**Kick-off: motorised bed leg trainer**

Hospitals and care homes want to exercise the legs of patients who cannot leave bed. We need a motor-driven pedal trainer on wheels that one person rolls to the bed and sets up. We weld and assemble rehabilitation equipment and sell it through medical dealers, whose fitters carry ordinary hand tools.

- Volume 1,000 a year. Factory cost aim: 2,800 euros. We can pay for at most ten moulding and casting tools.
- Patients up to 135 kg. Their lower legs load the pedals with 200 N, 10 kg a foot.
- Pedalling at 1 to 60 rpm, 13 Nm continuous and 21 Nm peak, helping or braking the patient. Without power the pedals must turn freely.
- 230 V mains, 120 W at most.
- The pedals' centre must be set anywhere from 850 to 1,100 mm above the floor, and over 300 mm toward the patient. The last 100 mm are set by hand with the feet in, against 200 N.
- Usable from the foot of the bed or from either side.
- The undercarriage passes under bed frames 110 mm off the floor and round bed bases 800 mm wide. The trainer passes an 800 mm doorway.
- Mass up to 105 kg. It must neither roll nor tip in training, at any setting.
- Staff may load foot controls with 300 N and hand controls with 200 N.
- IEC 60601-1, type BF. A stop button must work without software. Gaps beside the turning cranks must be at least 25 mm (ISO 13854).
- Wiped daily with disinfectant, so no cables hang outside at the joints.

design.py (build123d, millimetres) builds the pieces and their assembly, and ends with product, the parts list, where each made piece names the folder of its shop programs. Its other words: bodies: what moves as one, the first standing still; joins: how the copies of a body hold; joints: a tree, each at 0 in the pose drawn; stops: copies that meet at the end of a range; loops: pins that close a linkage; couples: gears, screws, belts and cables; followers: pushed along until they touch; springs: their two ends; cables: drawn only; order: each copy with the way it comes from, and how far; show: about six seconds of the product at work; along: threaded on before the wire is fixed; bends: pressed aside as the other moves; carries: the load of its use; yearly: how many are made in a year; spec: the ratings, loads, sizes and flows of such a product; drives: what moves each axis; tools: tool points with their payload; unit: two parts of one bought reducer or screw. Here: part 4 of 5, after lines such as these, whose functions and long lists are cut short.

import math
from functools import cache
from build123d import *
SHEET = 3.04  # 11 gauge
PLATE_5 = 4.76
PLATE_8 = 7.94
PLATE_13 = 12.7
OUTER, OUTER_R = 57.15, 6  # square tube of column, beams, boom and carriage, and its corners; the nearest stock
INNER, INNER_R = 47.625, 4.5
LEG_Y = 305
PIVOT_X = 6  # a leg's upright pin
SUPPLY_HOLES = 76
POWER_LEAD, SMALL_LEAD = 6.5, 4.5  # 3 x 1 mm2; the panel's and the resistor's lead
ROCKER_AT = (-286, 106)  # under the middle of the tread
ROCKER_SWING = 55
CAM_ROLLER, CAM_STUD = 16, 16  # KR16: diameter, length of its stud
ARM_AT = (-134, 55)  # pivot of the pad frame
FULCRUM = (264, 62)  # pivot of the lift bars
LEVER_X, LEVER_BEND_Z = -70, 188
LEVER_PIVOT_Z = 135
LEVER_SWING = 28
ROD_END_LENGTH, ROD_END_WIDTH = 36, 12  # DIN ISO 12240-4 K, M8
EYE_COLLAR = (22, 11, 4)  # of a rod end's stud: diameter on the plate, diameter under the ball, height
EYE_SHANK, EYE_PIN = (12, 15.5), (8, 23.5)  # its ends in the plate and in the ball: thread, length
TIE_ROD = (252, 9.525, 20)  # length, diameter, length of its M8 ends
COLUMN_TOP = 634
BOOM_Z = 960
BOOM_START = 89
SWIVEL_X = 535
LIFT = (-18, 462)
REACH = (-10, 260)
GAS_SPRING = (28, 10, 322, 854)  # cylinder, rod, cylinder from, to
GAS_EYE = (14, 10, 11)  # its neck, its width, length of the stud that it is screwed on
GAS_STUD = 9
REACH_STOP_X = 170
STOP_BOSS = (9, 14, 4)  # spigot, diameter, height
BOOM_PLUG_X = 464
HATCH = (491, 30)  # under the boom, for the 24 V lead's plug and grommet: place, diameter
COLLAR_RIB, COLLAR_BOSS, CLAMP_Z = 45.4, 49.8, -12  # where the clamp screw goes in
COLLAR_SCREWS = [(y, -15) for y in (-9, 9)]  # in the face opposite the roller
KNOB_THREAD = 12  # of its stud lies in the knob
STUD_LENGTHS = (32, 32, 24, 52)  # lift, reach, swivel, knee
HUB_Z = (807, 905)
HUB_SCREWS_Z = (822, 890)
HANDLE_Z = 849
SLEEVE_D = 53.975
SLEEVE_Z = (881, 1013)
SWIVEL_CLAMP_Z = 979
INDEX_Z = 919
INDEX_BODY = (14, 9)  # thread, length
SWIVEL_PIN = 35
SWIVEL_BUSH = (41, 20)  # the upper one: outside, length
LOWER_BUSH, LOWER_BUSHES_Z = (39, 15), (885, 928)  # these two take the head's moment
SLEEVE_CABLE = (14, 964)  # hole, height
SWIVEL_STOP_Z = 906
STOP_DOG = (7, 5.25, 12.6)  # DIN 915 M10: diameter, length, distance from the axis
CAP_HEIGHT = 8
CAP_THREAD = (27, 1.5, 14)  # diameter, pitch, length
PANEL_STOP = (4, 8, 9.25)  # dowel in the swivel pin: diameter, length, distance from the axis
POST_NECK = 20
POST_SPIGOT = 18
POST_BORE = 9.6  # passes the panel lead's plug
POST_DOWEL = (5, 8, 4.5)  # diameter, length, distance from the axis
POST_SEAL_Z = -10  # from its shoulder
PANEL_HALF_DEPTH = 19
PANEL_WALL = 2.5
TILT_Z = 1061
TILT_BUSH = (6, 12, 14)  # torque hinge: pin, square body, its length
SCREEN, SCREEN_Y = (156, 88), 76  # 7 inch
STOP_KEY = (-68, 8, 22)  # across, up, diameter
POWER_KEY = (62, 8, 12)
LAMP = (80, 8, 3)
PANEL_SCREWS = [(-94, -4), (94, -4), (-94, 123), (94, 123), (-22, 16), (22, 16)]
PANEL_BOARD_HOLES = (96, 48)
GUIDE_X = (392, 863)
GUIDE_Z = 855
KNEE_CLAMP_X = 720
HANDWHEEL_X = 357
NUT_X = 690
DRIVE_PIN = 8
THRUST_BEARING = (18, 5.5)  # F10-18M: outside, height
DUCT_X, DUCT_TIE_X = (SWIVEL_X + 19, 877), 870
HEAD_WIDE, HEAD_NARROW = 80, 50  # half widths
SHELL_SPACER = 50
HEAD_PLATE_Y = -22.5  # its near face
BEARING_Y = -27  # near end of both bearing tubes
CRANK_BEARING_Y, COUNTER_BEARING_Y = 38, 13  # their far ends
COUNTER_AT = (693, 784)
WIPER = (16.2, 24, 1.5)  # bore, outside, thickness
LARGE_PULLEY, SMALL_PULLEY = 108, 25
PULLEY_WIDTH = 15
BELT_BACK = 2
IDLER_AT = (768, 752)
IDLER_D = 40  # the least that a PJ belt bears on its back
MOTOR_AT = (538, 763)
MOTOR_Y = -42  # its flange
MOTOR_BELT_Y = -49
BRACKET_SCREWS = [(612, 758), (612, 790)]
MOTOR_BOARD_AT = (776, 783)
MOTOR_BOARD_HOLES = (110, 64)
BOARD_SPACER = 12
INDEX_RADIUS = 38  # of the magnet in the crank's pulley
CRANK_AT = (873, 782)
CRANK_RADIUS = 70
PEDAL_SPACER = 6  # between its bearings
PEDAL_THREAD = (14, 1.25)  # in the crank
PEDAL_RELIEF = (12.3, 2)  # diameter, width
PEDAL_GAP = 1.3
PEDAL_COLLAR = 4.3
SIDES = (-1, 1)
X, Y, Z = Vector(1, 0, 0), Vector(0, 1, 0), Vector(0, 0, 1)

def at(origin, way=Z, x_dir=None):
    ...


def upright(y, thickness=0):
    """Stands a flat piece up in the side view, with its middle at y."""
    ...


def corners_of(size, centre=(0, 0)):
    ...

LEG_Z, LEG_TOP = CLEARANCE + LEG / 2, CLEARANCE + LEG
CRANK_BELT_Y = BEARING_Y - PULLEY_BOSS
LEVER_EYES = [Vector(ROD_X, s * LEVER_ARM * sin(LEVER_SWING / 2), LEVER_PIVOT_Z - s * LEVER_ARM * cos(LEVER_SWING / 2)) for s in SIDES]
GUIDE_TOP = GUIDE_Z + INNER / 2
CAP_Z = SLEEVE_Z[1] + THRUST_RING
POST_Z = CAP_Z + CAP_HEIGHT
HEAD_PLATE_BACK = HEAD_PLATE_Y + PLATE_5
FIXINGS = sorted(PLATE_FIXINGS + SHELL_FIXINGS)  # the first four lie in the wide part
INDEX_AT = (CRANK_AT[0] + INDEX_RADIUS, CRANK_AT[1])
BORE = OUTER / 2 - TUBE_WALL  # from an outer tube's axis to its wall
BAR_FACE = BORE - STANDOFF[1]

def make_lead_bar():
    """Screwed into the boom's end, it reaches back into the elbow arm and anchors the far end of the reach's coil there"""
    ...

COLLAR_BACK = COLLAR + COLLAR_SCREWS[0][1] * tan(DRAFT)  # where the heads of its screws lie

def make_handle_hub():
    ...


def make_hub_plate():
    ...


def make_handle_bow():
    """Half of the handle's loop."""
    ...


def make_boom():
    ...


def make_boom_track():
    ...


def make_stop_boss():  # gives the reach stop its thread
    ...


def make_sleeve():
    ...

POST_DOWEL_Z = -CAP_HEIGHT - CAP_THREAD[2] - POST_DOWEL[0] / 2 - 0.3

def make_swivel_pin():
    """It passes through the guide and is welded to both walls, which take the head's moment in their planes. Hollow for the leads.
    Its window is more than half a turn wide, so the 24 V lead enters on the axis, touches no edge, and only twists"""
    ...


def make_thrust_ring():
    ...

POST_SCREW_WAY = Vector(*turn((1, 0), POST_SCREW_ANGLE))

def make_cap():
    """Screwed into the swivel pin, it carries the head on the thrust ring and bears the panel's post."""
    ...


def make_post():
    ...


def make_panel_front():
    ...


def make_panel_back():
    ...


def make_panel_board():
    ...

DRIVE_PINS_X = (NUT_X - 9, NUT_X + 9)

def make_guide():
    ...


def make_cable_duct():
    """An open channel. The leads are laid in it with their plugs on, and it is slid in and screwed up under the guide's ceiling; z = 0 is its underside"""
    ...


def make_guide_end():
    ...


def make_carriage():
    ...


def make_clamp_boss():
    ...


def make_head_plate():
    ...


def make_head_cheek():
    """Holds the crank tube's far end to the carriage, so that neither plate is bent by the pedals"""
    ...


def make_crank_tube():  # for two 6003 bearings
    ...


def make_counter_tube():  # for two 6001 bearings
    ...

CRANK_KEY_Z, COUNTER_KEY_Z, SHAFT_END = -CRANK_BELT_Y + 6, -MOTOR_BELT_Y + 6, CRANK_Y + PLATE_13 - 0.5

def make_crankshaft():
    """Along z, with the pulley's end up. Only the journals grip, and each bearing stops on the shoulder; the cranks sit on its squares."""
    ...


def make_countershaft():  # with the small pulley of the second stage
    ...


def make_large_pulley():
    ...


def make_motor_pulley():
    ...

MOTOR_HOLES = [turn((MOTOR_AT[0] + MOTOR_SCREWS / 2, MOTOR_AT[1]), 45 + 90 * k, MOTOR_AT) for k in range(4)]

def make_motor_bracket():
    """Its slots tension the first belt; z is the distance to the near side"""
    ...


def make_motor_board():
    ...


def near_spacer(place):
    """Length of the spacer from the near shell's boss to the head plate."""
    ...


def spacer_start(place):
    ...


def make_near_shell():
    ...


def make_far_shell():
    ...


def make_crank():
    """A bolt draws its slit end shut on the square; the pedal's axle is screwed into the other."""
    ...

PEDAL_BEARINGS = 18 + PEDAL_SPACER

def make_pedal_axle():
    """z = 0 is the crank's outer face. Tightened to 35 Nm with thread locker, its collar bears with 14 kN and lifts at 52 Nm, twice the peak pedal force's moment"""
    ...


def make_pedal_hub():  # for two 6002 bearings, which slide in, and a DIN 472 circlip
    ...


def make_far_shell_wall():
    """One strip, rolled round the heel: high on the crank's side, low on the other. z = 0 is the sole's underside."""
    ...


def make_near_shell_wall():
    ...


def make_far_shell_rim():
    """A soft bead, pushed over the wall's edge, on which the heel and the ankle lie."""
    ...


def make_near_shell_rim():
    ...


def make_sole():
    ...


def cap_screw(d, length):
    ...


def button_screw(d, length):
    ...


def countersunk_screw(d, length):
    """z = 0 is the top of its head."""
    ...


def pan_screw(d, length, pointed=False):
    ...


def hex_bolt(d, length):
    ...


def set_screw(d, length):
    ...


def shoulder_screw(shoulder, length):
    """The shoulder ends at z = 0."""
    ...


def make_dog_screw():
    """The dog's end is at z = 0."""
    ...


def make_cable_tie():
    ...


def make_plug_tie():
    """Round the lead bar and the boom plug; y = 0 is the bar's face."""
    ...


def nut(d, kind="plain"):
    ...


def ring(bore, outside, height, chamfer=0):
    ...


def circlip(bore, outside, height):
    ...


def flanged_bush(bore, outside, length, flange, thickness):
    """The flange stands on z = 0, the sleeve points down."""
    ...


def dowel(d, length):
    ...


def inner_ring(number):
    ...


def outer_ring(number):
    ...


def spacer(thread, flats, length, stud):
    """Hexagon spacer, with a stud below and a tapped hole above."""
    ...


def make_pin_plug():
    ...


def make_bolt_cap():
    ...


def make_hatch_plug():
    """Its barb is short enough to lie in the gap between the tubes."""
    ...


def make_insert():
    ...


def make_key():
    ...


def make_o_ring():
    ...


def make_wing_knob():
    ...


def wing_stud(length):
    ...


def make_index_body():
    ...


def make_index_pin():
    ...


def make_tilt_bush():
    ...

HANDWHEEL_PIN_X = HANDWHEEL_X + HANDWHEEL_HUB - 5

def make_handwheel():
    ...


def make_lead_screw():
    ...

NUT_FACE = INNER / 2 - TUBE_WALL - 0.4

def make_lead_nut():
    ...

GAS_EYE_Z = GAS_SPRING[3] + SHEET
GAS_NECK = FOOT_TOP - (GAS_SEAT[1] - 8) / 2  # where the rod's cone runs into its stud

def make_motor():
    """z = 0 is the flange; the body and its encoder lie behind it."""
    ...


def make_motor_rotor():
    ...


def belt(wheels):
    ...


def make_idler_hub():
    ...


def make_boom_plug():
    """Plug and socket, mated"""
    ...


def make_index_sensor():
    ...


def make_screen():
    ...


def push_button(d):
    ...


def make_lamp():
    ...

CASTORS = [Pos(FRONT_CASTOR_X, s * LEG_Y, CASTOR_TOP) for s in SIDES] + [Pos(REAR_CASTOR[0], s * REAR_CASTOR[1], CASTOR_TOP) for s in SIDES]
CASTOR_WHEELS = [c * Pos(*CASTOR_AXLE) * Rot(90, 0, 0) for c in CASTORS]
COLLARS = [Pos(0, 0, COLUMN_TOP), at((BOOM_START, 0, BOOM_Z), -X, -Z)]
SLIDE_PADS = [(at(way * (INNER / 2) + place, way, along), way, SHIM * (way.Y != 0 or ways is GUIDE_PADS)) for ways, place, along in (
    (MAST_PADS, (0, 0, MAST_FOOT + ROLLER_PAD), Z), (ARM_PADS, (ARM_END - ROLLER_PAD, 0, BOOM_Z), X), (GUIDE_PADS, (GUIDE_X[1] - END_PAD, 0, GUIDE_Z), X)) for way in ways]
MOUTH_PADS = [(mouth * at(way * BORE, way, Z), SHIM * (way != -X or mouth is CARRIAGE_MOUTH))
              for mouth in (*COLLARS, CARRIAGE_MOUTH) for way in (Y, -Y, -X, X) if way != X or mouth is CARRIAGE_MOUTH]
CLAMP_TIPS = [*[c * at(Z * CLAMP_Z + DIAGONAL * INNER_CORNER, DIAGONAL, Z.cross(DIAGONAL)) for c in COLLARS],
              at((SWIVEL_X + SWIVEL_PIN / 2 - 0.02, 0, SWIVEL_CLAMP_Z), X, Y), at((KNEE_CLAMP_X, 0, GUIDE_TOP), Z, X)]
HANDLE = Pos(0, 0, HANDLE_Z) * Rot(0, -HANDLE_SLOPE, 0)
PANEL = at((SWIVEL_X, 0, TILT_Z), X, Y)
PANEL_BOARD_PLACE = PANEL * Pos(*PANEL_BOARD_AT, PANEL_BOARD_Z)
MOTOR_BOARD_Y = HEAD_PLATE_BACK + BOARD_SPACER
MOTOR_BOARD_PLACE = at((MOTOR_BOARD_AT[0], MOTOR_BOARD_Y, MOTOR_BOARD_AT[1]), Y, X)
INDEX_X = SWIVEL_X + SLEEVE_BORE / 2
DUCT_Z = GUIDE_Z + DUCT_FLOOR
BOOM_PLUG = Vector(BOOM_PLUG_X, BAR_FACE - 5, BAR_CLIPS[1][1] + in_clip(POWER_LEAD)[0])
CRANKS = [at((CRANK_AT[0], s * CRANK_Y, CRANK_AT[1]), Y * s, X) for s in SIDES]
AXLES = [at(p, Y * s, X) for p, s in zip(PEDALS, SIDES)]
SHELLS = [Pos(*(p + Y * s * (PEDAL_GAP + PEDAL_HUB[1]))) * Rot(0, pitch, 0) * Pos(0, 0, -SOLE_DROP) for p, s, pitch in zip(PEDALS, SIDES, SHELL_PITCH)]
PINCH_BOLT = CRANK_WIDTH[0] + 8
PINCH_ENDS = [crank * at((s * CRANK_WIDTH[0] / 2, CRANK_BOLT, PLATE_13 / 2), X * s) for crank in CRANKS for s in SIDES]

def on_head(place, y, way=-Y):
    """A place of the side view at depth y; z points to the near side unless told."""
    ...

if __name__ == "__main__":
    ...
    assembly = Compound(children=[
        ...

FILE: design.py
        *[collar * at((-COLLAR_BACK, y, z), -X) * countersunk_screw(5, 8) for collar in COLLARS for y, z in COLLAR_SCREWS],  # Collar screw
        *[tip * Pos(0, 0, length - KNOB_THREAD) * make_wing_knob() for tip, length in zip(CLAMP_TIPS, STUD_LENGTHS)],  # Wing knob
        *[tip * wing_stud(STUD_LENGTHS[0]) for tip in CLAMP_TIPS[:2]],  # Collar stud
        CLAMP_TIPS[2] * wing_stud(STUD_LENGTHS[2]),  # Swivel stud-1
        CLAMP_TIPS[3] * wing_stud(STUD_LENGTHS[3]),  # Knee stud-1
        Pos(0, 0, HANDLE_Z) * make_handle_hub(),  # Handle hub-1
        *[Pos(0, 0, z) * make_hub_plate() for z in (HUB_Z[0], HUB_Z[1] - SHEET)],  # Hub plate
        *[HANDLE * Rot(90 - 90 * s, 0, 0) * make_handle_bow() for s in SIDES],  # Handle bow
        *[on_head((0, z), INNER / 2 + 14, Y) * set_screw(5, 14) for z in HUB_SCREWS_Z],  # Hub screw

        Pos(0, 0, BOOM_Z) * make_boom(),  # Boom-1
        at((0, 0, BOOM_Z + BORE), -Z, X) * make_boom_track(),  # Boom track-1
        upright(BAR_FACE + SHEET) * make_lead_bar(),  # Lead bar-1
        on_head((REACH_STOP_X, BOOM_Z), OUTER / 2, Y) * make_stop_boss(),  # Stop boss-1
        on_head((REACH_STOP_X, BOOM_Z), OUTER / 2 + STOP_BOSS[2], Y) * set_screw(6, 12),  # Reach stop-1
        Pos(SWIVEL_X, 0, BOOM_Z) * make_sleeve(),  # Sleeve-1
        Pos(SWIVEL_X, 0, SLEEVE_Z[1] - SWIVEL_BUSH[1]) * ring(SWIVEL_PIN + 0.03, *SWIVEL_BUSH, 0.4),  # Swivel bush-1
        *[Pos(SWIVEL_X, 0, z) * ring(SWIVEL_PIN + 0.03, *LOWER_BUSH, 0.4) for z in LOWER_BUSHES_Z],  # Lower swivel bush
        at((SWIVEL_X - SLEEVE_D / 2, 0, SLEEVE_CABLE[1]), -X) * flanged_bush(POWER_LEAD, SLEEVE_CABLE[0] + 0.3, 6, 18, 1.5),  # Sleeve grommet-1
        Pos(*BOOM_PLUG) * make_boom_plug(),  # Boom plug-1
        Pos(BOOM_PLUG_X - 9, BAR_FACE, 0) * make_plug_tie(),  # Plug tie-1

        at((HATCH[0], 0, BOOM_Z - OUTER / 2), -Z) * make_hatch_plug(),  # Hatch plug-1
        on_head((SWIVEL_X, SWIVEL_STOP_Z), STOP_DOG[2], Y) * make_dog_screw(),  # Swivel stop-1
        at((INDEX_X, 0, INDEX_Z), X) * make_index_body(),  # Index body-1
        at((INDEX_X, 0, INDEX_Z), X) * make_index_pin(),  # Index pin-1
        Pos(SWIVEL_X, 0, GUIDE_TOP) * make_swivel_pin(),  # Swivel pin-1
        at((SWIVEL_X, 0, GUIDE_TOP - INNER), -Z) * make_pin_plug(),  # Pin plug-1
        at((SWIVEL_X - PANEL_STOP[2], 0, POST_Z + POST_DOWEL_Z), -X) * dowel(*PANEL_STOP[:2]),  # Panel stop-1
        Pos(SWIVEL_X, 0, SLEEVE_Z[1]) * make_thrust_ring(),  # Thrust ring-1
        Pos(SWIVEL_X, 0, CAP_Z) * make_cap(),  # Cap-1
        at(POST_SCREW_WAY * (POST_SPIGOT / 2 - 0.03 + 16) + (SWIVEL_X, 0, CAP_Z + CAP_HEIGHT / 2), POST_SCREW_WAY) * set_screw(5, 16),  # Friction screw-1
        Pos(SWIVEL_X, 0, POST_Z) * make_post(),  # Post-1
        Pos(SWIVEL_X, 0, POST_Z + POST_SEAL_Z) * make_o_ring(),  # Post ring-1
        Pos(SWIVEL_X, 0, TILT_Z + 9) * flanged_bush(SMALL_LEAD, POST_BORE + 0.3, 5, 13, 1.5),  # Cable sleeve-1
        at((SWIVEL_X + POST_DOWEL[2], 0, POST_Z + POST_DOWEL_Z), X) * dowel(*POST_DOWEL[:2]),  # Post dowel-1
        *[on_head((SWIVEL_X, TILT_Z), s * (POST_BORE / 2 + 0.2), Y * s) * dowel(TILT_BUSH[0], 19) for s in SIDES],  # Tilt pin
        *[on_head((SWIVEL_X, TILT_Z), s * (POST_NECK / 2 + 0.2), Y * s) * make_tilt_bush() for s in SIDES],  # Tilt bush
        PANEL * make_panel_front(),  # Panel front-1
        PANEL * make_panel_back(),  # Panel back-1
        *[PANEL * at((x, y, -2.5), -Z) * pan_screw(2.9, 13, True) for x, y in PANEL_SCREWS],  # Panel screw
        PANEL * Pos(0, SCREEN_Y) * make_screen(),  # Screen-1
        PANEL * Pos(*STOP_KEY[:2], PANEL_HALF_DEPTH) * push_button(STOP_KEY[2]),  # Stop button-1
        PANEL * Pos(*POWER_KEY[:2], PANEL_HALF_DEPTH) * push_button(POWER_KEY[2]),  # Power key-1
        PANEL * Pos(*LAMP[:2], PANEL_HALF_DEPTH - PANEL_WALL - 1) * make_lamp(),  # Lamp-1
        PANEL_BOARD_PLACE * make_panel_board(),  # Panel board-1
        *[PANEL_BOARD_PLACE * Pos(x, y, 1.6) * pan_screw(2.9, 9.5, True) for x, y in corners_of(PANEL_BOARD_HOLES)],  # Panel board screw

        Pos(0, 0, GUIDE_Z) * make_guide(),  # Guide-1
        Pos(0, 0, DUCT_Z) * make_cable_duct(),  # Cable duct-1
        Pos(DUCT_TIE_X, 0, DUCT_Z) * make_cable_tie(),  # Cable tie-1
        at((GUIDE_X[0], 0, GUIDE_Z), X, Y) * make_guide_end(),  # Guide end-1
        at((GUIDE_X[0], 0, GUIDE_Z), X) * ring(10.03, 12, 7.9),  # Screw bush-1
        *[at((x, 0, GUIDE_Z), X) * ring(10.1, *THRUST_BEARING) for x in (GUIDE_X[0] - THRUST_BEARING[1], GUIDE_X[0] + PLATE_8)],  # Thrust bearing
        at((0, 0, GUIDE_Z), X, Z) * make_lead_screw(),  # Lead screw-1
        at((HANDWHEEL_X, 0, GUIDE_Z), X, Z) * make_handwheel(),  # Handwheel-1
        on_head((HANDWHEEL_PIN_X, GUIDE_Z), -12, Y) * dowel(3, 24),  # Handwheel pin-1
        Pos(NUT_X, 0, GUIDE_Z) * make_lead_nut(),  # Lead nut-1
        *[on_head((x, GUIDE_Z), NUT_FACE, Y) * shoulder_screw(DRIVE_PIN, 10) for x in DRIVE_PINS_X],  # Drive pin
        Pos(0, 0, GUIDE_Z) * make_carriage(),  # Carriage-1
        Pos(KNEE_CLAMP_X, 0, GUIDE_Z + OUTER / 2) * make_clamp_boss(),  # Clamp boss-1

        upright(HEAD_PLATE_BACK) * make_head_plate(),  # Head plate-1
        upright(OUTER / 2 + PLATE_5) * make_head_cheek(),  # Head cheek-1
        on_head(CRANK_AT, BEARING_Y, Y) * make_crank_tube(),  # Crank tube-1
        on_head(COUNTER_AT, BEARING_Y, Y) * make_counter_tube(),  # Counter tube-1
        *[on_head(CRANK_AT, y, Y) * outer_ring(6003) for y in (BEARING_Y, CRANK_BEARING_Y - 10)],  # Crank bearing outer
        *[on_head(CRANK_AT, y, Y) * inner_ring(6003) for y in (BEARING_Y, CRANK_BEARING_Y - 10)],  # Crank bearing inner
        *[on_head(COUNTER_AT, y, Y) * outer_ring(6001) for y in (BEARING_Y, COUNTER_BEARING_Y - 8)],  # Counter bearing outer
        *[on_head(COUNTER_AT, y, Y) * inner_ring(6001) for y in (BEARING_Y, COUNTER_BEARING_Y - 8)],  # Counter bearing inner
        on_head(CRANK_AT, 0) * make_crankshaft(),  # Crankshaft-1
        on_head(COUNTER_AT, 0) * make_countershaft(),  # Countershaft-1
        on_head(COUNTER_AT, BEARING_Y + 8, Y) * ring(12.2, 16, COUNTER_BEARING_Y - BEARING_Y - 16),  # Counter spacer-1
        *[on_head(place, y) * make_large_pulley() for place, y in ((CRANK_AT, CRANK_BELT_Y), (COUNTER_AT, MOTOR_BELT_Y))],  # Large pulley
        *[on_head(place, -z) * make_key() for place, z in ((CRANK_AT, CRANK_KEY_Z), (COUNTER_AT, COUNTER_KEY_Z))],  # Key
        *[on_head(place, y) * circlip(16.2, 21, 1) for place, y in ((CRANK_AT, CRANK_BELT_Y - PULLEY_WIDTH), (COUNTER_AT, MOTOR_BELT_Y - PULLEY_WIDTH), (CRANK_AT, CRANK_BEARING_Y + 1))],  # Shaft clip
        on_head(COUNTER_AT, COUNTER_BEARING_Y, Y) * circlip(11.5, 15.5, 1),  # Small clip-1
        on_head((CRANK_AT[0], CRANK_AT[1] + INDEX_RADIUS), CRANK_BELT_Y) * dowel(6, 3),  # Index magnet-1
        on_head(INDEX_AT, HEAD_PLATE_BACK, Y) * make_index_sensor(),  # Index sensor-1
        on_head(INDEX_AT, HEAD_PLATE_BACK, Y) * nut(8, "thin"),  # Sensor nut-1
        upright(0) * make_motor_bracket(),  # Motor bracket-1
        *[on_head(place, HEAD_PLATE_Y - SHEET) * ring(5.3, 10, 1) for place in BRACKET_SCREWS],  # Bracket washer
        *[on_head(place, HEAD_PLATE_Y - SHEET - 1) * cap_screw(5, 10) for place in BRACKET_SCREWS],  # Bracket screw
        on_head(MOTOR_AT, MOTOR_Y) * make_motor(),  # Motor-1
        on_head(MOTOR_AT, MOTOR_Y) * make_motor_rotor(),  # Motor rotor-1
        *[on_head(place, MOTOR_Y - SHEET) * button_screw(5, 10) for place in MOTOR_HOLES],  # Motor screw
        on_head(MOTOR_AT, MOTOR_BELT_Y) * make_motor_pulley(),  # Motor pulley-1
        on_head(MOTOR_AT, MOTOR_BELT_Y) * at((4.5 + 8, 0, PULLEY_WIDTH + 3.2), X) * set_screw(4, 8),  # Pulley screw-1
        upright(MOTOR_BELT_Y) * belt([(*MOTOR_AT, SMALL_PULLEY / 2), (*COUNTER_AT, LARGE_PULLEY / 2)]),  # Motor belt-1
        upright(CRANK_BELT_Y) * belt([(*COUNTER_AT, SMALL_PULLEY / 2), (*IDLER_AT, -IDLER_D / 2 - BELT_BACK), (*CRANK_AT, LARGE_PULLEY / 2)]),  # Crank belt-1
        on_head(IDLER_AT, HEAD_PLATE_Y) * make_idler_hub(),  # Idler hub-1
        on_head(IDLER_AT, CRANK_BELT_Y) * ring(14.1, IDLER_D, PULLEY_WIDTH),  # Idler roller-1
        on_head(IDLER_AT, CRANK_BELT_Y - PULLEY_WIDTH - 0.5) * button_screw(8, 35),  # Idler bolt-1
        on_head(IDLER_AT, HEAD_PLATE_BACK, Y) * nut(8),  # Idler nut-1
        *[on_head(place, HEAD_PLATE_BACK, Y) * spacer(3, 5.5, BOARD_SPACER, 4.5) for place in corners_of(MOTOR_BOARD_HOLES, MOTOR_BOARD_AT)],  # Board spacer
        MOTOR_BOARD_PLACE * make_motor_board(),  # Motor board-1
        *[on_head(place, MOTOR_BOARD_Y + 1.6, Y) * pan_screw(3, 6) for place in corners_of(MOTOR_BOARD_HOLES, MOTOR_BOARD_AT)],  # Board screw
        upright(0) * make_near_shell(),  # Near shell-1
        upright(0) * make_far_shell(),  # Far shell-1
        *[on_head(place, HEAD_PLATE_Y - near_spacer(place), Y) * make_insert() for place in FIXINGS],  # Shell insert
        *[on_head(place, HEAD_PLATE_Y - near_spacer(place), Y) * spacer(4, 7, near_spacer(place), 8) for place in FIXINGS[:4]],  # Long near spacer
        *[on_head(place, HEAD_PLATE_Y - near_spacer(place), Y) * spacer(4, 7, near_spacer(place), 8) for place in FIXINGS[4:]],  # Short near spacer
        *[on_head(place, spacer_start(place), Y) * spacer(4, 7, SHELL_SPACER, 10) for place in FIXINGS],  # Shell spacer
        *[on_head(place, spacer_start(place) + SHELL_SPACER + 3, Y) * pan_screw(4, 10) for place in FIXINGS],  # Shell screw

        *[on_head(CRANK_AT, s * HEAD_NARROW, Y * s) * ring(*WIPER) for s in SIDES],  # Wiper ring
        *[crank * make_crank() for crank in CRANKS],  # Crank
        *[end * hex_bolt(6, PINCH_BOLT) for end in PINCH_ENDS[::2]],  # Pinch bolt
        *[end * nut(6, "locking") for end in PINCH_ENDS[1::2]],  # Pinch nut
        *[end * make_bolt_cap() for end in PINCH_ENDS],  # Bolt cap
        *[axle * make_pedal_axle() for axle in AXLES],  # Pedal axle
        *[axle * Pos(0, 0, PEDAL_COLLAR + z) * inner_ring(6002) for axle in AXLES for z in (0, 9 + PEDAL_SPACER)],  # Pedal bearing inner
        *[axle * Pos(0, 0, PEDAL_COLLAR + z) * outer_ring(6002) for axle in AXLES for z in (0, 9 + PEDAL_SPACER)],  # Pedal bearing outer
        *[axle * Pos(0, 0, PEDAL_COLLAR + 9) * ring(15.2, 20, PEDAL_SPACER) for axle in AXLES],  # Pedal spacer
        *[axle * Pos(0, 0, PEDAL_COLLAR + PEDAL_BEARINGS) * circlip(14.3, 18.7, 1) for axle in AXLES],  # Pedal clip
        *[axle * Pos(0, 0, PEDAL_COLLAR - 1.2) * circlip(28, 33.7, 1.2) for axle in AXLES],  # Bore clip
        *[axle * Pos(0, 0, PEDAL_GAP) * make_pedal_hub() for axle in AXLES],  # Pedal hub
        SHELLS[0] * make_near_shell_wall(),  # Near shell wall-1
        SHELLS[1] * make_far_shell_wall(),  # Far shell wall-1
        SHELLS[0] * make_near_shell_rim(),  # Near shell rim-1
        SHELLS[1] * make_far_shell_rim(),  # Far shell rim-1
        *[shell * flip * make_sole() for shell, flip in zip(SHELLS, (Pos(0, 0, SHEET) * Rot(180, 0, 0), Location()))],  # Sole
    ])


# ---- The product ----


def copies(name, *numbers):
    return [f"{name}-{n}" for n in numbers]


def first(name, count, start=1):
    return copies(name, *range(start, start + count))


def one(*names, n=1):
    return [f"{name}-{n}" for name in names]


def made(material, finish, *names):
    return {name: {"folder": name.lower().replace(" ", "_"), "material": material, "finish": finish} for name in names}


def thread(d, pitch, start, end, male=True):
    ends = [(0, 0, p) if isinstance(p, (int, float)) else p for p in (start, end)]
    return {"male": male, "d": d, "pitch": pitch, "from": ends[0], "to": ends[1]}


def bought(name, material, finish, grams, *threads, **more):
    return {"bought": name, "material": material, "finish": finish, "grams": grams, **({"threads": list(threads)} if threads else {}), **more}


def put(names, way=Z, travel=80, **more):
    return {"put": [names] if isinstance(names, str) else names, "from": list(way), "travel": travel, **more}


def by_way(name, *moves):
    return {"put": [name], "path": [list(move) for move in moves]}


def hinge(name, on, moves, origin, axis, **more):
    return {"name": name, "type": "hinge", "on": on, "moves": moves, "at": list(origin), "axis": list(axis), **more}


def slide(name, on, moves, origin, axis, travel, **more):
    return {**hinge(name, on, moves, origin, axis, **more), "type": "slide", "range": list(travel)}


def side_point(place, y=0):
    return [place[0], y, place[1]]


def axis_of(place):
    return Plane(place).z_dir


WHITE, BLACK, ORANGE = "#e9e9e7 paint", "#17181a paint", "#e8541c plastic"
WHITE_PLASTIC, BLACK_PLASTIC, BRIGHT = "#e9e9e7 plastic", "#17181a plastic", "stainless steel"
STRONG_STEEL, ALLOY_STEEL = "structural steel S355", "alloy steel 42CrMo4"
STEEL, SHAFT_STEEL, FREE_CUTTING, STAINLESS, ACETAL = "mild steel S235", "steel C45", "free-cutting steel 11SMnPb30", "stainless steel 304", "acetal (POM)"
NAMES = ("near", "far")
CASTOR, ROD_END = "twin-wheel swivel castor 75 mm, 80 kg, stem M10", "rod end M8, DIN ISO 12240-4 K"
GAS = "gas spring 10/28, stroke 480, 278 N out and 330 N in, with a lengthened rod and M8 studs"
DC_MOTOR = "brushless DC motor 80 mm, 0.13 Nm/A, 0.9 Nm rated, 1.5 Nm peak, 1500 rpm at 24 V, 100 W here, with thermistor and an absolute encoder of 12 bits (SSI)"
LEAD_SCREW = "lead screw Tr16x4, rolled, ends turned, with bronze block nut"
TORQUE_HINGE = "torque hinge insert 1.2 Nm, body 12 x 12 x 14, knurled pin 6"
WING_SCREW = "wing screw M8, 70 across, with a moulded-in stud and a brass tip"
PLUNGER, IDLER = "index plunger M14x1, short body, hardened and ground pin 8, stroke 6", "belt idler roller 40 x 15 on sealed ball bearings"

PIECES = {
    **made(STEEL, WHITE, "Column foot", "Beam", "Pivot block", "Rail", "Rear bar", "Castor arm", "Ballast", "Inlet plate", "Recess wall", "Lever stud", "Hood skin", "Hood side", "Leg", "Leg sleeve", "Leg lug",
           "Leg tab", "Nose plate", "Nose block", "Leg tip", "Lever", "Stop boss", "Sleeve", "Cap", "Post"),
    **made(STRONG_STEEL, WHITE, "Column", "Boom"),
    **made(STEEL, "zinc steel", "Pad bar", "Pad arm"),
    **made(STRONG_STEEL, "zinc steel", "Tongue"),  # the cam follower rolls on its edge
    **made(STEEL, "zinc steel", "Lift bar", "Pad socket", "Heel block", "Fulcrum", "Pad", "Pad block", "Carriage", "Clamp boss", "Crank tube", "Counter tube", "Motor bracket",
           "Cable duct", "Lead bracket", "Lead bar"),
    **made("stainless spring steel 301", BRIGHT, "Column track", "Boom track"),
    **made("spring steel", "zinc steel", "Return spring"),
    **made(STEEL, BLACK, "Handle hub", "Hub plate", "Handle bow", "Pedal hub", "Near shell wall", "Far shell wall", "Sole"),
    **made(STEEL, "#e8541c paint", "Rocker"),
    **made(STRONG_STEEL, "chrome", "Mast", "Elbow arm"),
    **made(STRONG_STEEL, "zinc steel", "Head plate", "Head cheek"),
    **made(STAINLESS, BRIGHT, "Guide", "Guide end", "Swivel pin"),
    **made(ALLOY_STEEL, "zinc steel", "Leg pin", "Lever plate", "Crankshaft", "Pedal axle", "Eye stud"),
    **made(SHAFT_STEEL, "zinc steel", "Countershaft", "Spring pin", "Crank", "Roller", "End roller", "Side roller", "Tie rod"),
    **made(FREE_CUTTING, "zinc steel", "Motor pulley"),
    **made("aluminium 6061-T6", "aluminium", "Large pulley"),
    **made("aluminium A380", BLACK, "Collar"),
    **made(ACETAL, BLACK_PLASTIC, "Rocker bush", "Thrust ring"),
    **made("PA6", BLACK_PLASTIC, "Slide pad", "Mouth pad"),
    **made("ABS", BLACK_PLASTIC, "Foot cover"),
    **made("PC-ABS V0", WHITE_PLASTIC, "Near shell", "Far shell", "Panel front", "Panel back"),
    **made("rubber EPDM", "black rubber", "Boot", "Pad sole"),
    **made("FR4", "green", "Motor board", "Panel board"),
    **{name: {"bought": size, "finish": "zinc steel"} for name, size in {
        "Hood screw": "ISO7380 M4x12", "Foot cover screw": "TAPPING 3.5x13", "Supply screw": "ISO7380 M4x18", "Cam nut": "ISO7040 M6",
        "Pivot nut": "ISO4035 M10", "Gas rod nut": "ISO4035 M8", "Clip screw": "ISO7045 M3x6", "Resistor screw": "ISO7045 M4x12", "Terminal screw": "ISO7045 M3x10",
        "Tappet": "ISO7380 M8x12", "Heel pin": "ISO2338 6x50", "Spring guide": "ISO4762 M8x8", "Nose screw": "ISO7380 M6x12",
        "Leg pin screw": "ISO4026 M8x20", "Fulcrum pin": "ISO2338 12x50", "Fulcrum screw": "ISO7380 M6x16", "Pad stem": "ISO4026 M12x55", "Pad bolt": "ISO4017 M10x10",
        "Lever spring washer": "DIN137 M12", "Lever nut": "ISO7040 M12", "Lever bolt": "ISO7380 M5x35", "Lever bolt nut": "ISO7040 M5",
        "Rod nut": "ISO4035 M8", "Stud nut": "ISO4035 M12", "Eye nut": "ISO7040 M8", "Inlet screw": "ISO7045 M3x8", "Bar clip screw": "ISO7045 M3x5",
        "Standoff": "STANDOFF M3x10", "Standoff screw": "ISO10642 M3x8", "Pinch bolt": f"ISO4017 M6x{PINCH_BOLT}", "Pinch nut": "ISO7040 M6",
        "Hub screw": "ISO4026 M5x14", "Reach stop": "ISO4026 M6x12", "Post dowel": "ISO2338 5x8", "Panel stop": "ISO2338 4x8", "Panel screw": "TAPPING 2.9x13",
        "Panel board screw": "TAPPING 2.9x9.5", "Handwheel pin": "ISO2338 3x24", "Sensor nut": "ISO4035 M8x1", "Bracket washer": "ISO7089 M5", "Bracket screw": "ISO4762 M5x10", "Motor screw": "ISO7380 M5x10", "Pulley screw": "ISO4026 M4x8",
        "Idler bolt": "ISO7380 M8x35", "Idler nut": "ISO4032 M8", "Board screw": "ISO7045 M3x6", "Shell screw": "ISO7045 M4x10"}.items()},
    "Collar screw": {"bought": "ISO10642 M5x8", "finish": "blackened steel"},
    **{name: {"bought": size} for name, size in {"Friction washer": "NYLON M12", "Post ring": "ORING 15x1.5", "Index magnet": "MAGNET 6x3", "Shell insert": "INSERT M4x8"}.items()},
    **{f"{name} bearing {ring_}": {"bought": f"BEARING {number}"} for name, number in (("Crank", 6003), ("Counter", 6001), ("Pedal", 6002)) for ring_ in ("outer", "inner")},
    "Lamp": {"bought": "LED 3", "finish": "green plastic"},
    "Grommet": bought("rubber strain relief grommet for a 6.5 mm lead, hole 12, wall 3", "rubber", "black rubber", 1),
    "Rail grommet": bought("rubber grommet for a 4.5 mm lead, hole 12, wall 8", "rubber", "black rubber", 1),
    "Sleeve grommet": bought("split flanged rubber cable sleeve 6.5 x 14.3 x 7.5", "rubber", "black rubber", 1),
    "Cable sleeve": bought("split flanged rubber cable sleeve 4.5 x 9.9 x 6.5", "rubber", "black rubber", 0.5),
    "Cable clip": bought("P-clip for a 6.5 mm lead, 8 wide", "PA6", BLACK_PLASTIC, 0.4),
    "Small cable clip": bought("P-clip for a 4.5 mm lead, 8 wide", "PA6", BLACK_PLASTIC, 0.3),
    **{name: bought("cable tie 2.5 x 100", "PA6", BLACK_PLASTIC, 0.2, flexible=True) for name in ("Cable tie", "Plug tie")},
    "Spring tie": bought("cable tie 3.6 x 140", "PA6", BLACK_PLASTIC, 0.5, flexible=True),
    "Blocking diode": bought("blocking diode module, Schottky, 60 V 10 A, with 2 + 2 screw terminals and flanges", "PA6", BLACK_PLASTIC, 18),
    "Pin plug": bought("rubber push-in plug for a 16 mm bore", "rubber", "black rubber", 1),
    "Bolt cap": bought("push-on cover cap for an M6 hexagon, 16 x 10", "LDPE", BLACK_PLASTIC, 1),
    "Terminal block": bought("pluggable terminal block, 3 poles, keyed, 24 V 12 A, with flanges", "PA6", "green plastic", 12),
    "Boom plug": bought("keyed wire-to-wire plug and socket, 3 poles, pitch 3, 24 V 8.5 A", "PA6", BLACK_PLASTIC, 2),
    "Hatch plug": bought("snap-in hole plug 30, low", "LDPE", WHITE_PLASTIC, 1),
    "Tip cap": bought("self-adhesive cover cap 20", "PVC", WHITE_PLASTIC, 0.5),
    "Rail strip": bought("self-adhesive silicone foam strip 8 x 3", "foam", WHITE_PLASTIC, 2),
    **{f"{side.title()} shell rim": bought("soft edge trim, round 6, for 3 mm sheet", "TPE", "black rubber", 12) for side in NAMES},
    "Pad shim": bought("self-adhesive shim ring 10.2 x 27, from a set of 0.1 to 0.9", "stainless steel", BRIGHT, 1.5),
    "Pad washer": bought("large washer ISO 7093 M12", "steel", "zinc steel", 22),
    "Roller pin": bought("hardened dowel pin ISO 8734 8 x 70", "hardened steel", "blackened steel", 27),
    "Collar pin": bought("hardened dowel pin ISO 8734 5 x 45", "hardened steel", "blackened steel", 7),
    "Foot pin": bought("hardened and ground shaft 5 m6, cut to 47", "hardened steel", "steel", 7),
    "End roller pin": bought("hardened dowel pin ISO 8734 8 x 50", "hardened steel", "steel", 20),
    "Wiper ring": bought("wiper ring for a 17 mm shaft, 24 x 1.5", "rubber NBR", "black rubber", 0.5),
    "Hood plug": bought("snap-in hole plug 26", "PA6", BLACK_PLASTIC, 3),
    "Leg plug": bought("snap-in hole plug 20", "PA6", WHITE_PLASTIC, 2),
    "Mains inlet": bought("screw-on mains inlet IEC 60320 C18 with switch, two fuses T2A and an insulating boot, 250 V", "PA6", BLACK_PLASTIC, 35),
    "Power supply": bought("encapsulated medical power supply, class II, 100-240 V AC to 24 V DC 110 W", "PC", BLACK_PLASTIC, 260, *[thread(4, 0.7, (s * SUPPLY_HOLES / 2, 0, 0), (s * SUPPLY_HOLES / 2, 0, 7), False) for s in SIDES]),
    "Rocker pivot": bought("hexagon socket shoulder screw ISO 7379 12 x 16, M10", "steel", "blackened steel", 39, thread(10, 1.5, 0, -16)),
    "Arm pivot": bought("hexagon socket shoulder screw ISO 7379 12 x 12, M10", "steel", "blackened steel", 35, thread(10, 1.5, 0, -16)),
    "Drive pin": bought("hexagon socket shoulder screw ISO 7379 8 x 10, M6", "steel", "blackened steel", 11, thread(6, 1, 0, -11)),
    "Swivel stop": bought("hexagon socket set screw with dog point DIN 915 M10 x 14", "steel", "zinc steel", 5, thread(10, 1.5, STOP_DOG[1], 14)),
    "Friction screw": bought("hexagon socket set screw M5 x 16 with a nylon tip", "steel", "zinc steel", 2, thread(5, 0.8, 0, -16)),
    "Cam follower": bought("cam follower KR16, stud M6", "steel", "steel", 19, thread(6, 1, -8, -CAM_STUD)),
    "Cam spacer": bought("spacer sleeve 6.4 x 14 x 5", "steel", "zinc steel", 5),
    "Counter spacer": bought("spacer sleeve 12.2 x 16 x 24", "steel", "zinc steel", 16),
    "Pedal spacer": bought("spacer sleeve 15.2 x 20 x 6", "steel", "zinc steel", 6),
    "Roller bearing": bought("drawn cup needle bearing HK 0810, 8 x 12 x 10", "steel", "steel", 3),
    "Side bearing": bought("drawn cup needle bearing HK 0509, 5 x 9 x 9", "steel", "steel", 2),
    "Arm bush": bought("flanged plain bush 12 x 14 x 9.4", "bronze", "bronze", 5),
    "Leg bush": bought("flanged plain bush 25 x 28 x 21.5", "bronze", "bronze", 27),
    "Swivel bush": bought("sintered bronze bush 35 x 41 x 20", "bronze", "bronze", 50),
    "Lower swivel bush": bought("PTFE-lined plain bush 35 x 39 x 15", "bronze", "bronze", 27),
    "Screw bush": bought("plain bush 10 x 12 x 8", "bronze", "bronze", 2),
    "Thrust bearing": bought("ball thrust bearing F10-18M, 10 x 18 x 5.5", "steel", "steel", 5),
    "Castor stem": bought(CASTOR, "steel", "zinc steel", 30, thread(10, 1.5, 0, 12)),
    "Castor body": bought(CASTOR, "PA6", "#8e8f90 plastic", 80),
    "Castor wheels": bought(CASTOR, "PA6", "#dededc plastic", 130),
    "Castor tyre": bought(CASTOR, "TPU", "#3c3d40 plastic", 18),
    "Ball knob": bought("ball knob 46 with a stem for tube 25.4 x 2", "ABS", ORANGE, 55),
    "Rod end": bought(ROD_END, "steel", "zinc steel", 36, thread(8, 1.25, (ROD_END_LENGTH, 0, 0), (ROD_END_LENGTH - 17, 0, 0), False)),
    "Rod ball": bought(ROD_END, "steel", "steel", 10),
    "Gas cylinder": bought(GAS, "steel", "black paint", 690, thread(8, 1.25, GAS_SPRING[3], GAS_SPRING[3] + GAS_EYE[2])),
    "Gas eye": bought("eye end for a gas spring, M8, 19 long, bore 8.1", "steel", "zinc steel", 18, thread(8, 1.25, GAS_EYE_Z, GAS_EYE_Z + GAS_EYE[2] - 1, False)),
    "Gas rod": bought(GAS, "steel", "chrome", 530, thread(8, 1.25, GAS_NECK - GAS_STUD, GAS_NECK)),
    "Wing knob": bought(WING_SCREW, "PA6", ORANGE, 17),
    **{name: bought(WING_SCREW, "steel", "zinc steel", round(0.38 * length), thread(8, 1.25, 0, length - KNOB_THREAD)) for name, length in zip(("Collar stud", "Swivel stud", "Knee stud"), STUD_LENGTHS[1:])},
    "Index body": bought(PLUNGER, "steel", "zinc steel", 7, thread(INDEX_BODY[0], 1, 0, INDEX_BODY[1])),
    "Index pin": bought(PLUNGER, "steel", ORANGE, 12),
    "Tilt pin": bought(TORQUE_HINGE, "steel", "steel", 5),
    "Tilt bush": bought(TORQUE_HINGE, "zinc", "zinc steel", 10),
    "Screen": bought("7 inch colour touch screen module 800 x 480 with its own graphics controller, 5 V 2.5 W", "glass", "#14181e plastic", 230),
    "Stop button": bought("flush stop push-button 22 mm, normally closed, 24 V 1 A", "PA6", "#d0141e plastic", 14),
    "Power key": bought("flush push-button 12 mm, normally open, 24 V 0.1 A", "PA6", "#c9cacb plastic", 4),
    "Lead screw": bought(LEAD_SCREW, "steel", "steel", 530),
    "Lead nut": bought(LEAD_SCREW, "bronze", "bronze", 160, *[thread(6, 1, (x - NUT_X, NUT_FACE, 0), (x - NUT_X, 8, 0), False) for x in DRIVE_PINS_X]),
    "Handwheel": bought("disc handwheel 96 with handle, bore 10 H7", "PA6", ORANGE, 125),
    "Key": bought("parallel key DIN 6885 A 5 x 5 x 16", "steel", "steel", 3),
    "Shaft clip": bought("circlip DIN 471 17 x 1", "spring steel", "blackened steel", 1, flexible=True),
    "Small clip": bought("circlip DIN 471 12 x 1", "spring steel", "blackened steel", 0.5, flexible=True),
    "Pedal clip": bought("circlip DIN 471 15 x 1", "spring steel", "blackened steel", 0.7, flexible=True),
    "Bore clip": bought("circlip DIN 472 32 x 1.2", "spring steel", "blackened steel", 2.2, flexible=True),
    "Index sensor": bought("Hall sensor M8x1, 5 V 10 mA", "brass", "nickel", 12, thread(8, 1, -10, 20)),
    "Motor": bought(DC_MOTOR, "steel", "black paint", 1550, *[thread(5, 0.8, (x - MOTOR_AT[0], y - MOTOR_AT[1], 0), (x - MOTOR_AT[0], y - MOTOR_AT[1], -9), False) for x, y in MOTOR_HOLES]),
    "Motor rotor": bought(DC_MOTOR, "steel", "steel", 750),
    "Motor belt": bought("ribbed belt 6 PJ 533", "rubber", "black rubber", 28),
    "Crank belt": bought("ribbed belt 6 PJ 584", "rubber", "black rubber", 31),
    "Idler hub": bought(IDLER, "steel", "steel", 18),
    "Idler roller": bought(IDLER, "steel", "steel", 110),
    **{name: bought(f"hexagon spacer M{d} x {length:g}, male and female", "steel", "zinc steel", grams, thread(d, pitch, 0, -stud), thread(d, pitch, length, length - 2.75 * d, False))
       for name, d, pitch, length, stud, grams in (("Board spacer", 3, 0.5, BOARD_SPACER, 4.5, 2), ("Shell spacer", 4, 0.7, SHELL_SPACER, 10, 16),
                                                   ("Long near spacer", 4, 0.7, near_spacer(FIXINGS[0]), 8, 13), ("Short near spacer", 4, 0.7, near_spacer(FIXINGS[-1]), 8, 5))},
    "Braking resistor": bought("aluminium-housed resistor 6.8 ohm 100 W with a thermal cut-out at 110 C", "aluminium", "gold", 120),
}
PIECES["Collar"]["threads"] = [thread(8, 1.25, *[(-r, 0, CLAMP_Z) for r in (COLLAR_BOSS, 38.6)], False)]
PIECES["Sleeve"]["threads"] = [thread(8, 1.25, *[(d / 2, 0, SWIVEL_CLAMP_Z - BOOM_Z) for d in (SLEEVE_D, SWIVEL_BUSH[0] - 1)], False)]
PIECES["Clamp boss"]["threads"] = [thread(8, 1.25, 18, -2.5, False)]
PIECES["Tie rod"]["threads"] = [thread(8, 1.25, end, end + s * (TIE_ROD[2] - 2)) for end, s in ((0, -1), (-TIE_ROD[0], 1))]
PIECES["Eye stud"]["threads"] = [thread(EYE_SHANK[0], 1.75, -EYE_SHANK[1], 2 - PLATE_8), thread(EYE_PIN[0], 1.25, EYE_COLLAR[2] + EYE_PIN[1], EYE_COLLAR[2] + ROD_END_WIDTH - 1.5)]
PIECES["Pedal axle"]["threads"] = [thread(*PEDAL_THREAD, -PLATE_13, -PEDAL_RELIEF[1])]
PIECES["Crank"]["threads"] = [thread(*PEDAL_THREAD, *[(0, -CRANK_RADIUS, z) for z in (0, PLATE_13)], False)]
PIECES["Cap"]["threads"] = [thread(*CAP_THREAD[:2], -CAP_THREAD[2], -3)]
PIECES["Swivel pin"]["threads"] = [thread(*CAP_THREAD[:2], CAP_Z - GUIDE_TOP, CAP_Z - GUIDE_TOP - 15, False)]

CLAMPS = ("lift clamp", "reach clamp", "swivel clamp", "knee clamp")
CLAMP_STUDS = ("Collar stud-1", "Collar stud-2", "Swivel stud-1", "Knee stud-1")
NEAR_SPACERS = first("Long near spacer", 4) + first("Short near spacer", 4)
CASTOR_NAMES = ("near front", "far front", "near rear", "far rear")
PAD_SHIMS = dict(zip([name for name, pad in zip(first("Slide pad", 8) + first("Mouth pad", 10), SLIDE_PADS + MOUTH_PADS) if pad[-1]], first("Pad shim", 14)))
ROLLER_NAMES = ("column", "boom", "mast", "arm")
ROLLER_COPIES = first("Roller", 2) + first("End roller", 2)
SIDE_ROLLER_NAMES = [f"{name} side roller {n}" for name in ROLLER_NAMES[:3] for n in (1, 2)]


def shimmed(name, count, start=1):
    """These pads, and the shims that some have."""
    return [copy for pad in first(name, count, start) for copy in (pad, PAD_SHIMS.get(pad)) if copy]


def pad_copies(n):
    return one("Pad", "Pad sole", "Pad block", "Pad stem", "Pad bolt", n=n)


BODIES = {
    "frame": ["Column-1"],
    "rocker": ["Rocker-1", *[c for n in (1, 2) for c in one("Rocker bush", "Cam follower", "Cam spacer", "Cam nut", n=n)]],
    "pad frame": ["Pad bar-1", *[c for n in (1, 2) for c in one("Pad arm", "Tappet", "Tongue", "Arm bush", n=n)], *pad_copies(3), *pad_copies(4)],
    "lever": [*one("Lever plate", "Lever", "Lever bolt", "Lever bolt nut", "Ball knob", "Boot"), *[c for n in (1, 3) for c in one("Rod ball", "Eye stud", "Stud nut", "Eye nut", n=n)]],
    "mast": [*one("Mast", "Elbow arm", "Gas cylinder", "Gas eye", "Lead bracket", "Spring pin", "Handle hub"), *first("Spring tie", 3), "Cable clip-3", "Clip screw-4",
             *shimmed("Slide pad", 4), *first("End roller pin", 2), *first("Foot pin", 2), *first("Hub plate", 2), *first("Handle bow", 2), *first("Hub screw", 2)],
    "boom": [*one("Boom", "Stop boss", "Reach stop", "Sleeve", "Swivel bush", "Swivel stop", "Index body", "Thrust ring", "Sleeve grommet", "Boom plug", "Hatch plug"), *one("Collar", "Roller pin", n=2),
             *first("Collar screw", 2, 3), *first("Collar pin", 2, 3), *shimmed("Mouth pad", 3, 4), *first("Lower swivel bush", 2),
             *one("Boom track", "Lead bar", "Plug tie"), *first("Cable clip", 2, 4), *first("Bar clip screw", 2), *first("Standoff", 2, 3), *first("Standoff screw", 2, 3)],
    **{name: [f"Side roller-{n}", *first("Side bearing", 2, 2 * n - 1)] for n, name in enumerate(SIDE_ROLLER_NAMES, 1)},
    **{f"{name} roller": [copy, *first("Roller bearing", 2, 2 * k + 1)] for k, (name, copy) in enumerate(zip(ROLLER_NAMES, ROLLER_COPIES))},
    "index": ["Index pin-1"],
    "guide": [*one("Swivel pin", "Panel stop", "Cap", "Friction screw", "Guide", "Guide end", "Cable duct", "Cable tie", "Screw bush", "Pin plug"), *first("Thrust bearing", 2), *shimmed("Slide pad", 4, 5),
              *first("Standoff", 2), *first("Standoff screw", 2)],
    "post": [*one("Post", "Post ring", "Post dowel", "Cable sleeve"), *first("Tilt pin", 2)],
    "panel": [*one("Panel front", "Panel back", "Screen", "Stop button", "Power key", "Lamp", "Panel board"), *first("Tilt bush", 2), *first("Panel screw", 6), *first("Panel board screw", 4)],
    "handwheel": one("Lead screw", "Handwheel", "Handwheel pin"),
    "head": [*one("Lead nut", "Carriage", "Clamp boss", "Head plate", "Head cheek", "Crank tube", "Counter tube", "Index sensor", "Sensor nut", "Motor bracket", "Motor", "Motor belt", "Crank belt",
                  "Idler hub", "Idler bolt", "Idler nut", "Motor board", "Small cable clip", "Near shell", "Far shell"),
             *first("Drive pin", 2), *shimmed("Mouth pad", 4, 7), *first("Crank bearing outer", 2), *first("Counter bearing outer", 2), *first("Bracket washer", 2), *first("Bracket screw", 2), *first("Motor screw", 4),
             *first("Board spacer", 4), *first("Board screw", 4), "Cable clip-2", *copies("Clip screw", 2, 3),
             *first("Shell insert", 8), *NEAR_SPACERS, *first("Shell spacer", 8), *first("Shell screw", 8)],
    "crank": [*one("Crankshaft", "Large pulley", "Key", "Index magnet"), *copies("Shaft clip", 1, 3), *first("Crank bearing inner", 2), *first("Pedal bearing inner", 4), *first("Bolt cap", 4),
              *[c for n in (1, 2) for c in one("Wiper ring", "Crank", "Pinch bolt", "Pinch nut", "Pedal axle", "Pedal spacer", "Pedal clip", n=n)]],
    "countershaft": [*one("Countershaft", "Counter spacer", "Small clip"), *one("Large pulley", "Key", "Shaft clip", n=2), *first("Counter bearing inner", 2)],
    "rotor": one("Motor rotor", "Motor pulley", "Pulley screw"),
    "idler": ["Idler roller-1"],
    **{clamp: [f"Wing knob-{n}", stud] for n, (clamp, stud) in enumerate(zip(CLAMPS, CLAMP_STUDS), 1)},
}

for n, side in enumerate(NAMES, 1):
    BODIES[f"{side} leg"] = [*one("Leg", "Leg sleeve", "Leg lug", "Leg tab", "Fulcrum", "Fulcrum pin", "Leg plug", "Return spring", "Nose plate", "Nose block", "Leg tip", "Tip cap", "Castor stem", n=n),
                             *first("Leg bush", 2, 2 * n - 1), *first("Fulcrum screw", 4, 4 * n - 3), *first("Nose screw", 2, 2 * n - 1), *one("Rod ball", "Eye stud", "Stud nut", "Eye nut", "Spring guide", n=2 * n)]
    BODIES[f"{side} lift bar"] = [*first("Lift bar", 2, 2 * n - 1), *first("Heel pin", 2, 2 * n - 1), *one("Pad socket", "Heel block", "Pad washer", n=n), f"Spring guide-{2 * n - 1}", *pad_copies(n)]
    BODIES[f"{side} tie rod"] = [f"Tie rod-{n}", *first("Rod end", 2, 2 * n - 1), *first("Rod nut", 2, 2 * n - 1)]
    BODIES[f"{side} foot shell"] = [*one(f"{side.title()} shell wall", f"{side.title()} shell rim"), *one("Sole", "Pedal hub", "Bore clip", n=n), *first("Pedal bearing outer", 2, 2 * n - 1)]
for n, castor in enumerate(CASTOR_NAMES, 1):
    BODIES[f"{castor} castor"] = [f"Castor body-{n}"]
    BODIES[f"{castor} wheel"] = [f"Castor wheels-{n}", *first("Castor tyre", 2, 2 * n - 1)]


def joined(how, *pairs):
    return [[a, b, how] for a, b in pairs]


def each(a, b, count):
    return zip(first(a, count), first(b, count))


def all_to(names, other):
    return [(name, other) for name in names]


def two_to_each(name, other, count):
    return [(f"{name}-{n}", f"{other}-{(n + 1) // 2}") for n in range(1, 2 * count + 1)]


# Welds are MAG, those on stainless TIG. Bushes are drawn at their seats' size, without the oversize that they are sold with; the shell
# inserts are set hot and drawn without their knurl; the screen is held by adhesive foam tape
JOINS = [
    *joined("weld", *all_to(["Column foot-1", *first("Beam", 2), *first("Lever stud", 2)], "Column-1"), *each("Pivot block", "Beam", 2), *each("Rail", "Beam", 2), *each("Castor arm", "Rail", 2), *each("Ballast", "Castor arm", 2),
            *all_to(first("Rail", 2), "Rear bar-1"), *all_to(first("Rail", 2), "Recess wall-1"), ("Inlet plate-1", "Castor arm-2"), *all_to(first("Hood side", 2), "Hood skin-1"),
            *all_to(first("Tongue", 2) + first("Pad arm", 2), "Pad bar-1"), *each("Pad block", "Pad", 4), *each("Leg sleeve", "Leg", 2), *each("Leg lug", "Leg", 2), *each("Leg tab", "Leg", 2),
            *each("Nose plate", "Leg tip", 2), *each("Nose block", "Nose plate", 2), *each("Nose block", "Leg tip", 2), *two_to_each("Lift bar", "Pad socket", 2),
            ("Elbow arm-1", "Mast-1"), *all_to(first("Hub plate", 2) + first("Handle bow", 2), "Handle hub-1"), ("Handle bow-1", "Handle bow-2"), *all_to(one("Sleeve", "Stop boss"), "Boom-1"),
            *all_to(one("Swivel pin", "Guide end"), "Guide-1"), *all_to(one("Clamp boss", "Head plate", "Head cheek"), "Carriage-1"), ("Crank tube-1", "Head cheek-1"),
            *all_to(one("Crank tube", "Counter tube"), "Head plate-1"), *[(piece, f"{side.title()} shell wall-1") for n, side in enumerate(NAMES, 1) for piece in one("Sole", "Pedal hub", n=n)]),
    *joined("press", *all_to(first("Rocker bush", 2), "Rocker-1"), *each("Arm bush", "Tongue", 2), *two_to_each("Leg bush", "Leg sleeve", 2), *each("Fulcrum pin", "Fulcrum", 2),
            *two_to_each("Heel pin", "Heel block", 2), *[(f"Heel pin-{n}", f"Lift bar-{m}") for n in (1, 2, 3, 4) for m in ((1, 2) if n < 3 else (3, 4))],
            ("Boot-1", "Lever-1"), *all_to(["Spring pin-1", "End roller pin-1", "Slide pad-1", *first("Foot pin", 2)], "Mast-1"), *all_to(["End roller pin-2", *first("Slide pad", 3, 2)], "Elbow arm-1"),
            *two_to_each("Collar pin", "Collar", 2), *two_to_each("Side bearing", "Side roller", 6), *all_to(first("Standoff", 2), "Cable duct-1"), *all_to(first("Standoff", 2, 3), "Lead bar-1"),
            ("Pin plug-1", "Swivel pin-1"), *zip(first("Bolt cap", 4), one("Pinch bolt", "Pinch nut") + one("Pinch bolt", "Pinch nut", n=2)),
            *all_to(first("Slide pad", 4, 5), "Guide-1"), *each("Roller pin", "Collar", 2), *[(f"Roller bearing-{n + 1}", ROLLER_COPIES[n // 2]) for n in range(8)],
            *all_to(["Swivel bush-1", "Sleeve grommet-1", *first("Lower swivel bush", 2)], "Sleeve-1"), ("Panel stop-1", "Swivel pin-1"),
            *all_to(["Post dowel-1", "Cable sleeve-1", *first("Tilt pin", 2)], "Post-1"), ("Screw bush-1", "Guide end-1"), ("Handwheel pin-1", "Lead screw-1"),
            *all_to(first("Crank bearing inner", 2) + first("Wiper ring", 2), "Crankshaft-1"), *all_to(first("Counter bearing inner", 2), "Countershaft-1"),
            *two_to_each("Pedal bearing inner", "Pedal axle", 2), *all_to(first("Shell insert", 8), "Near shell-1")),
    *joined("snap", ("Grommet-1", "Column-1"), *each("Rail grommet", "Rail", 2), *all_to(first("Hood plug", 2), "Hood skin-1"), *each("Leg plug", "Leg", 2), ("Hatch plug-1", "Boom-1"),
            *all_to(one("Stop button", "Power key"), "Panel front-1"), *all_to(copies("Shaft clip", 1, 3), "Crankshaft-1"), *all_to(["Shaft clip-2", "Small clip-1"], "Countershaft-1"),
            *each("Pedal clip", "Pedal axle", 2), *each("Bore clip", "Pedal hub", 2)),
    *joined("glue", *each("Pad sole", "Pad", 4), *each("Rail strip", "Rail", 2), *each("Tip cap", "Leg tip", 2), *PAD_SHIMS.items(), *all_to(one("Screen", "Lamp"), "Panel front-1"),
            ("Index magnet-1", "Large pulley-1"), ("Ball knob-1", "Lever-1"), *[one(f"{side.title()} shell rim", f"{side.title()} shell wall") for side in NAMES]),
    # Structural epoxy
    *joined("glue", ("Column track-1", "Column-1"), ("Boom track-1", "Boom-1")),
    # Retaining compound
    *joined("glue", *all_to(first("Crank bearing outer", 2), "Crank tube-1"), *all_to(first("Counter bearing outer", 2), "Counter tube-1"), *two_to_each("Pedal bearing outer", "Pedal hub", 2)),
    # Thread locker, on what turns or shakes
    *joined("glue", *zip(first("Pad stem", 4), first("Pad socket", 2) + first("Pad arm", 2)), *each("Pad bolt", "Pad block", 4), *each("Pad washer", "Pad block", 2), *each("Tappet", "Pad arm", 2),
            *zip(first("Castor stem", 4), first("Leg tip", 2) + first("Castor arm", 2)), *each("Leg pin screw", "Pivot block", 2), *each("Stud nut", "Eye stud", 4),
            ("Gas rod nut-1", "Gas rod-1"), ("Gas eye-1", "Gas cylinder-1"), *each("Standoff screw", "Standoff", 4), *all_to(first("Collar screw", 2), "Column-1"), *all_to(first("Collar screw", 2, 3), "Boom-1"), *all_to(first("Hub screw", 2), "Handle hub-1"),
            ("Reach stop-1", "Stop boss-1"), *all_to(one("Index body", "Swivel stop"), "Sleeve-1"),
            ("Cap-1", "Swivel pin-1"), ("Friction screw-1", "Cap-1"), *all_to(first("Drive pin", 2), "Lead nut-1"), *all_to(first("Motor screw", 4), "Motor-1"), *all_to(first("Bracket screw", 2), "Head plate-1"),
            ("Pulley screw-1", "Motor pulley-1"), ("Idler nut-1", "Idler bolt-1"), *each("Pedal axle", "Crank", 2)),
    *joined("tie", ("Cable tie-1", "Cable duct-1"), *all_to(first("Spring tie", 3), "Gas cylinder-1"), ("Plug tie-1", "Lead bar-1"), ("Plug tie-1", "Boom plug-1")),
    *joined("clamp", *all_to(first("Crank", 2), "Crankshaft-1")),
]

OPEN = 180  # half a turn frees a clamp
JOINTS = [
    hinge("floor lock", "frame", "rocker", side_point(ROCKER_AT), Y, range=[0, ROCKER_SWING], holds_by=["Heel block-1", "Tappet-1"]),  # the return springs press them together
    hinge("pad frame", "frame", "pad frame", side_point(ARM_AT), Y),
    hinge("spread", "frame", "lever", (LEVER_X, 0, LEVER_PIVOT_Z), -X, range=[0, LEVER_SWING], holds_by=["Friction washer-4", "Lever plate-1"]),
    *[joint for s, side, eye in zip(SIDES, NAMES, LEVER_EYES) for joint in (
        hinge(f"{side} leg", "frame", f"{side} leg", (PIVOT_X, s * LEG_Y, LEG_Z), Z * s),
        hinge(f"{side} lift bar", f"{side} leg", f"{side} lift bar", side_point(FULCRUM, s * LEG_Y), -Y, range=[-0.1, 2.6]),
        {**hinge(f"{side} tie rod", "lever", f"{side} tie rod", eye, Y), "type": "ball"})],
    *[joint for name, on, castor, wheel in zip(CASTOR_NAMES, ("near leg", "far leg", "frame", "frame"), CASTORS, CASTOR_WHEELS) for joint in (
        hinge(f"{name} castor", on, f"{name} castor", castor.position, Z), hinge(f"{name} wheel", f"{name} castor", f"{name} wheel", wheel.position, Y))],
    *[{**hinge(clamp, on, clamp, tip.position, axis_of(tip), range=[0, 360 * turns], comes_out=True), "type": "screw", "pitch": 1.25}
      for clamp, on, tip, turns in zip(CLAMPS, ("frame", "boom", "boom", "head"), CLAMP_TIPS, (15, 15, 8, 19))],
    # The gas spring carries all that rises to within 30 N, so the clamp (500 N, at 4 Nm on its knob) holds the patient's legs, but slips in a peak push, which makes 530 N; the joint names the clamp alone
    slide("lift", "frame", "mast", (0, 0, COLUMN_TOP), Z, LIFT, after={"lift clamp": OPEN}, holds_by=["Collar stud-1", "Mast-1"]),
    slide("reach", "mast", "boom", (BOOM_START, 0, BOOM_Z), X, REACH, after={"reach clamp": OPEN}, holds_by=["Collar stud-2", "Elbow arm-1"]),
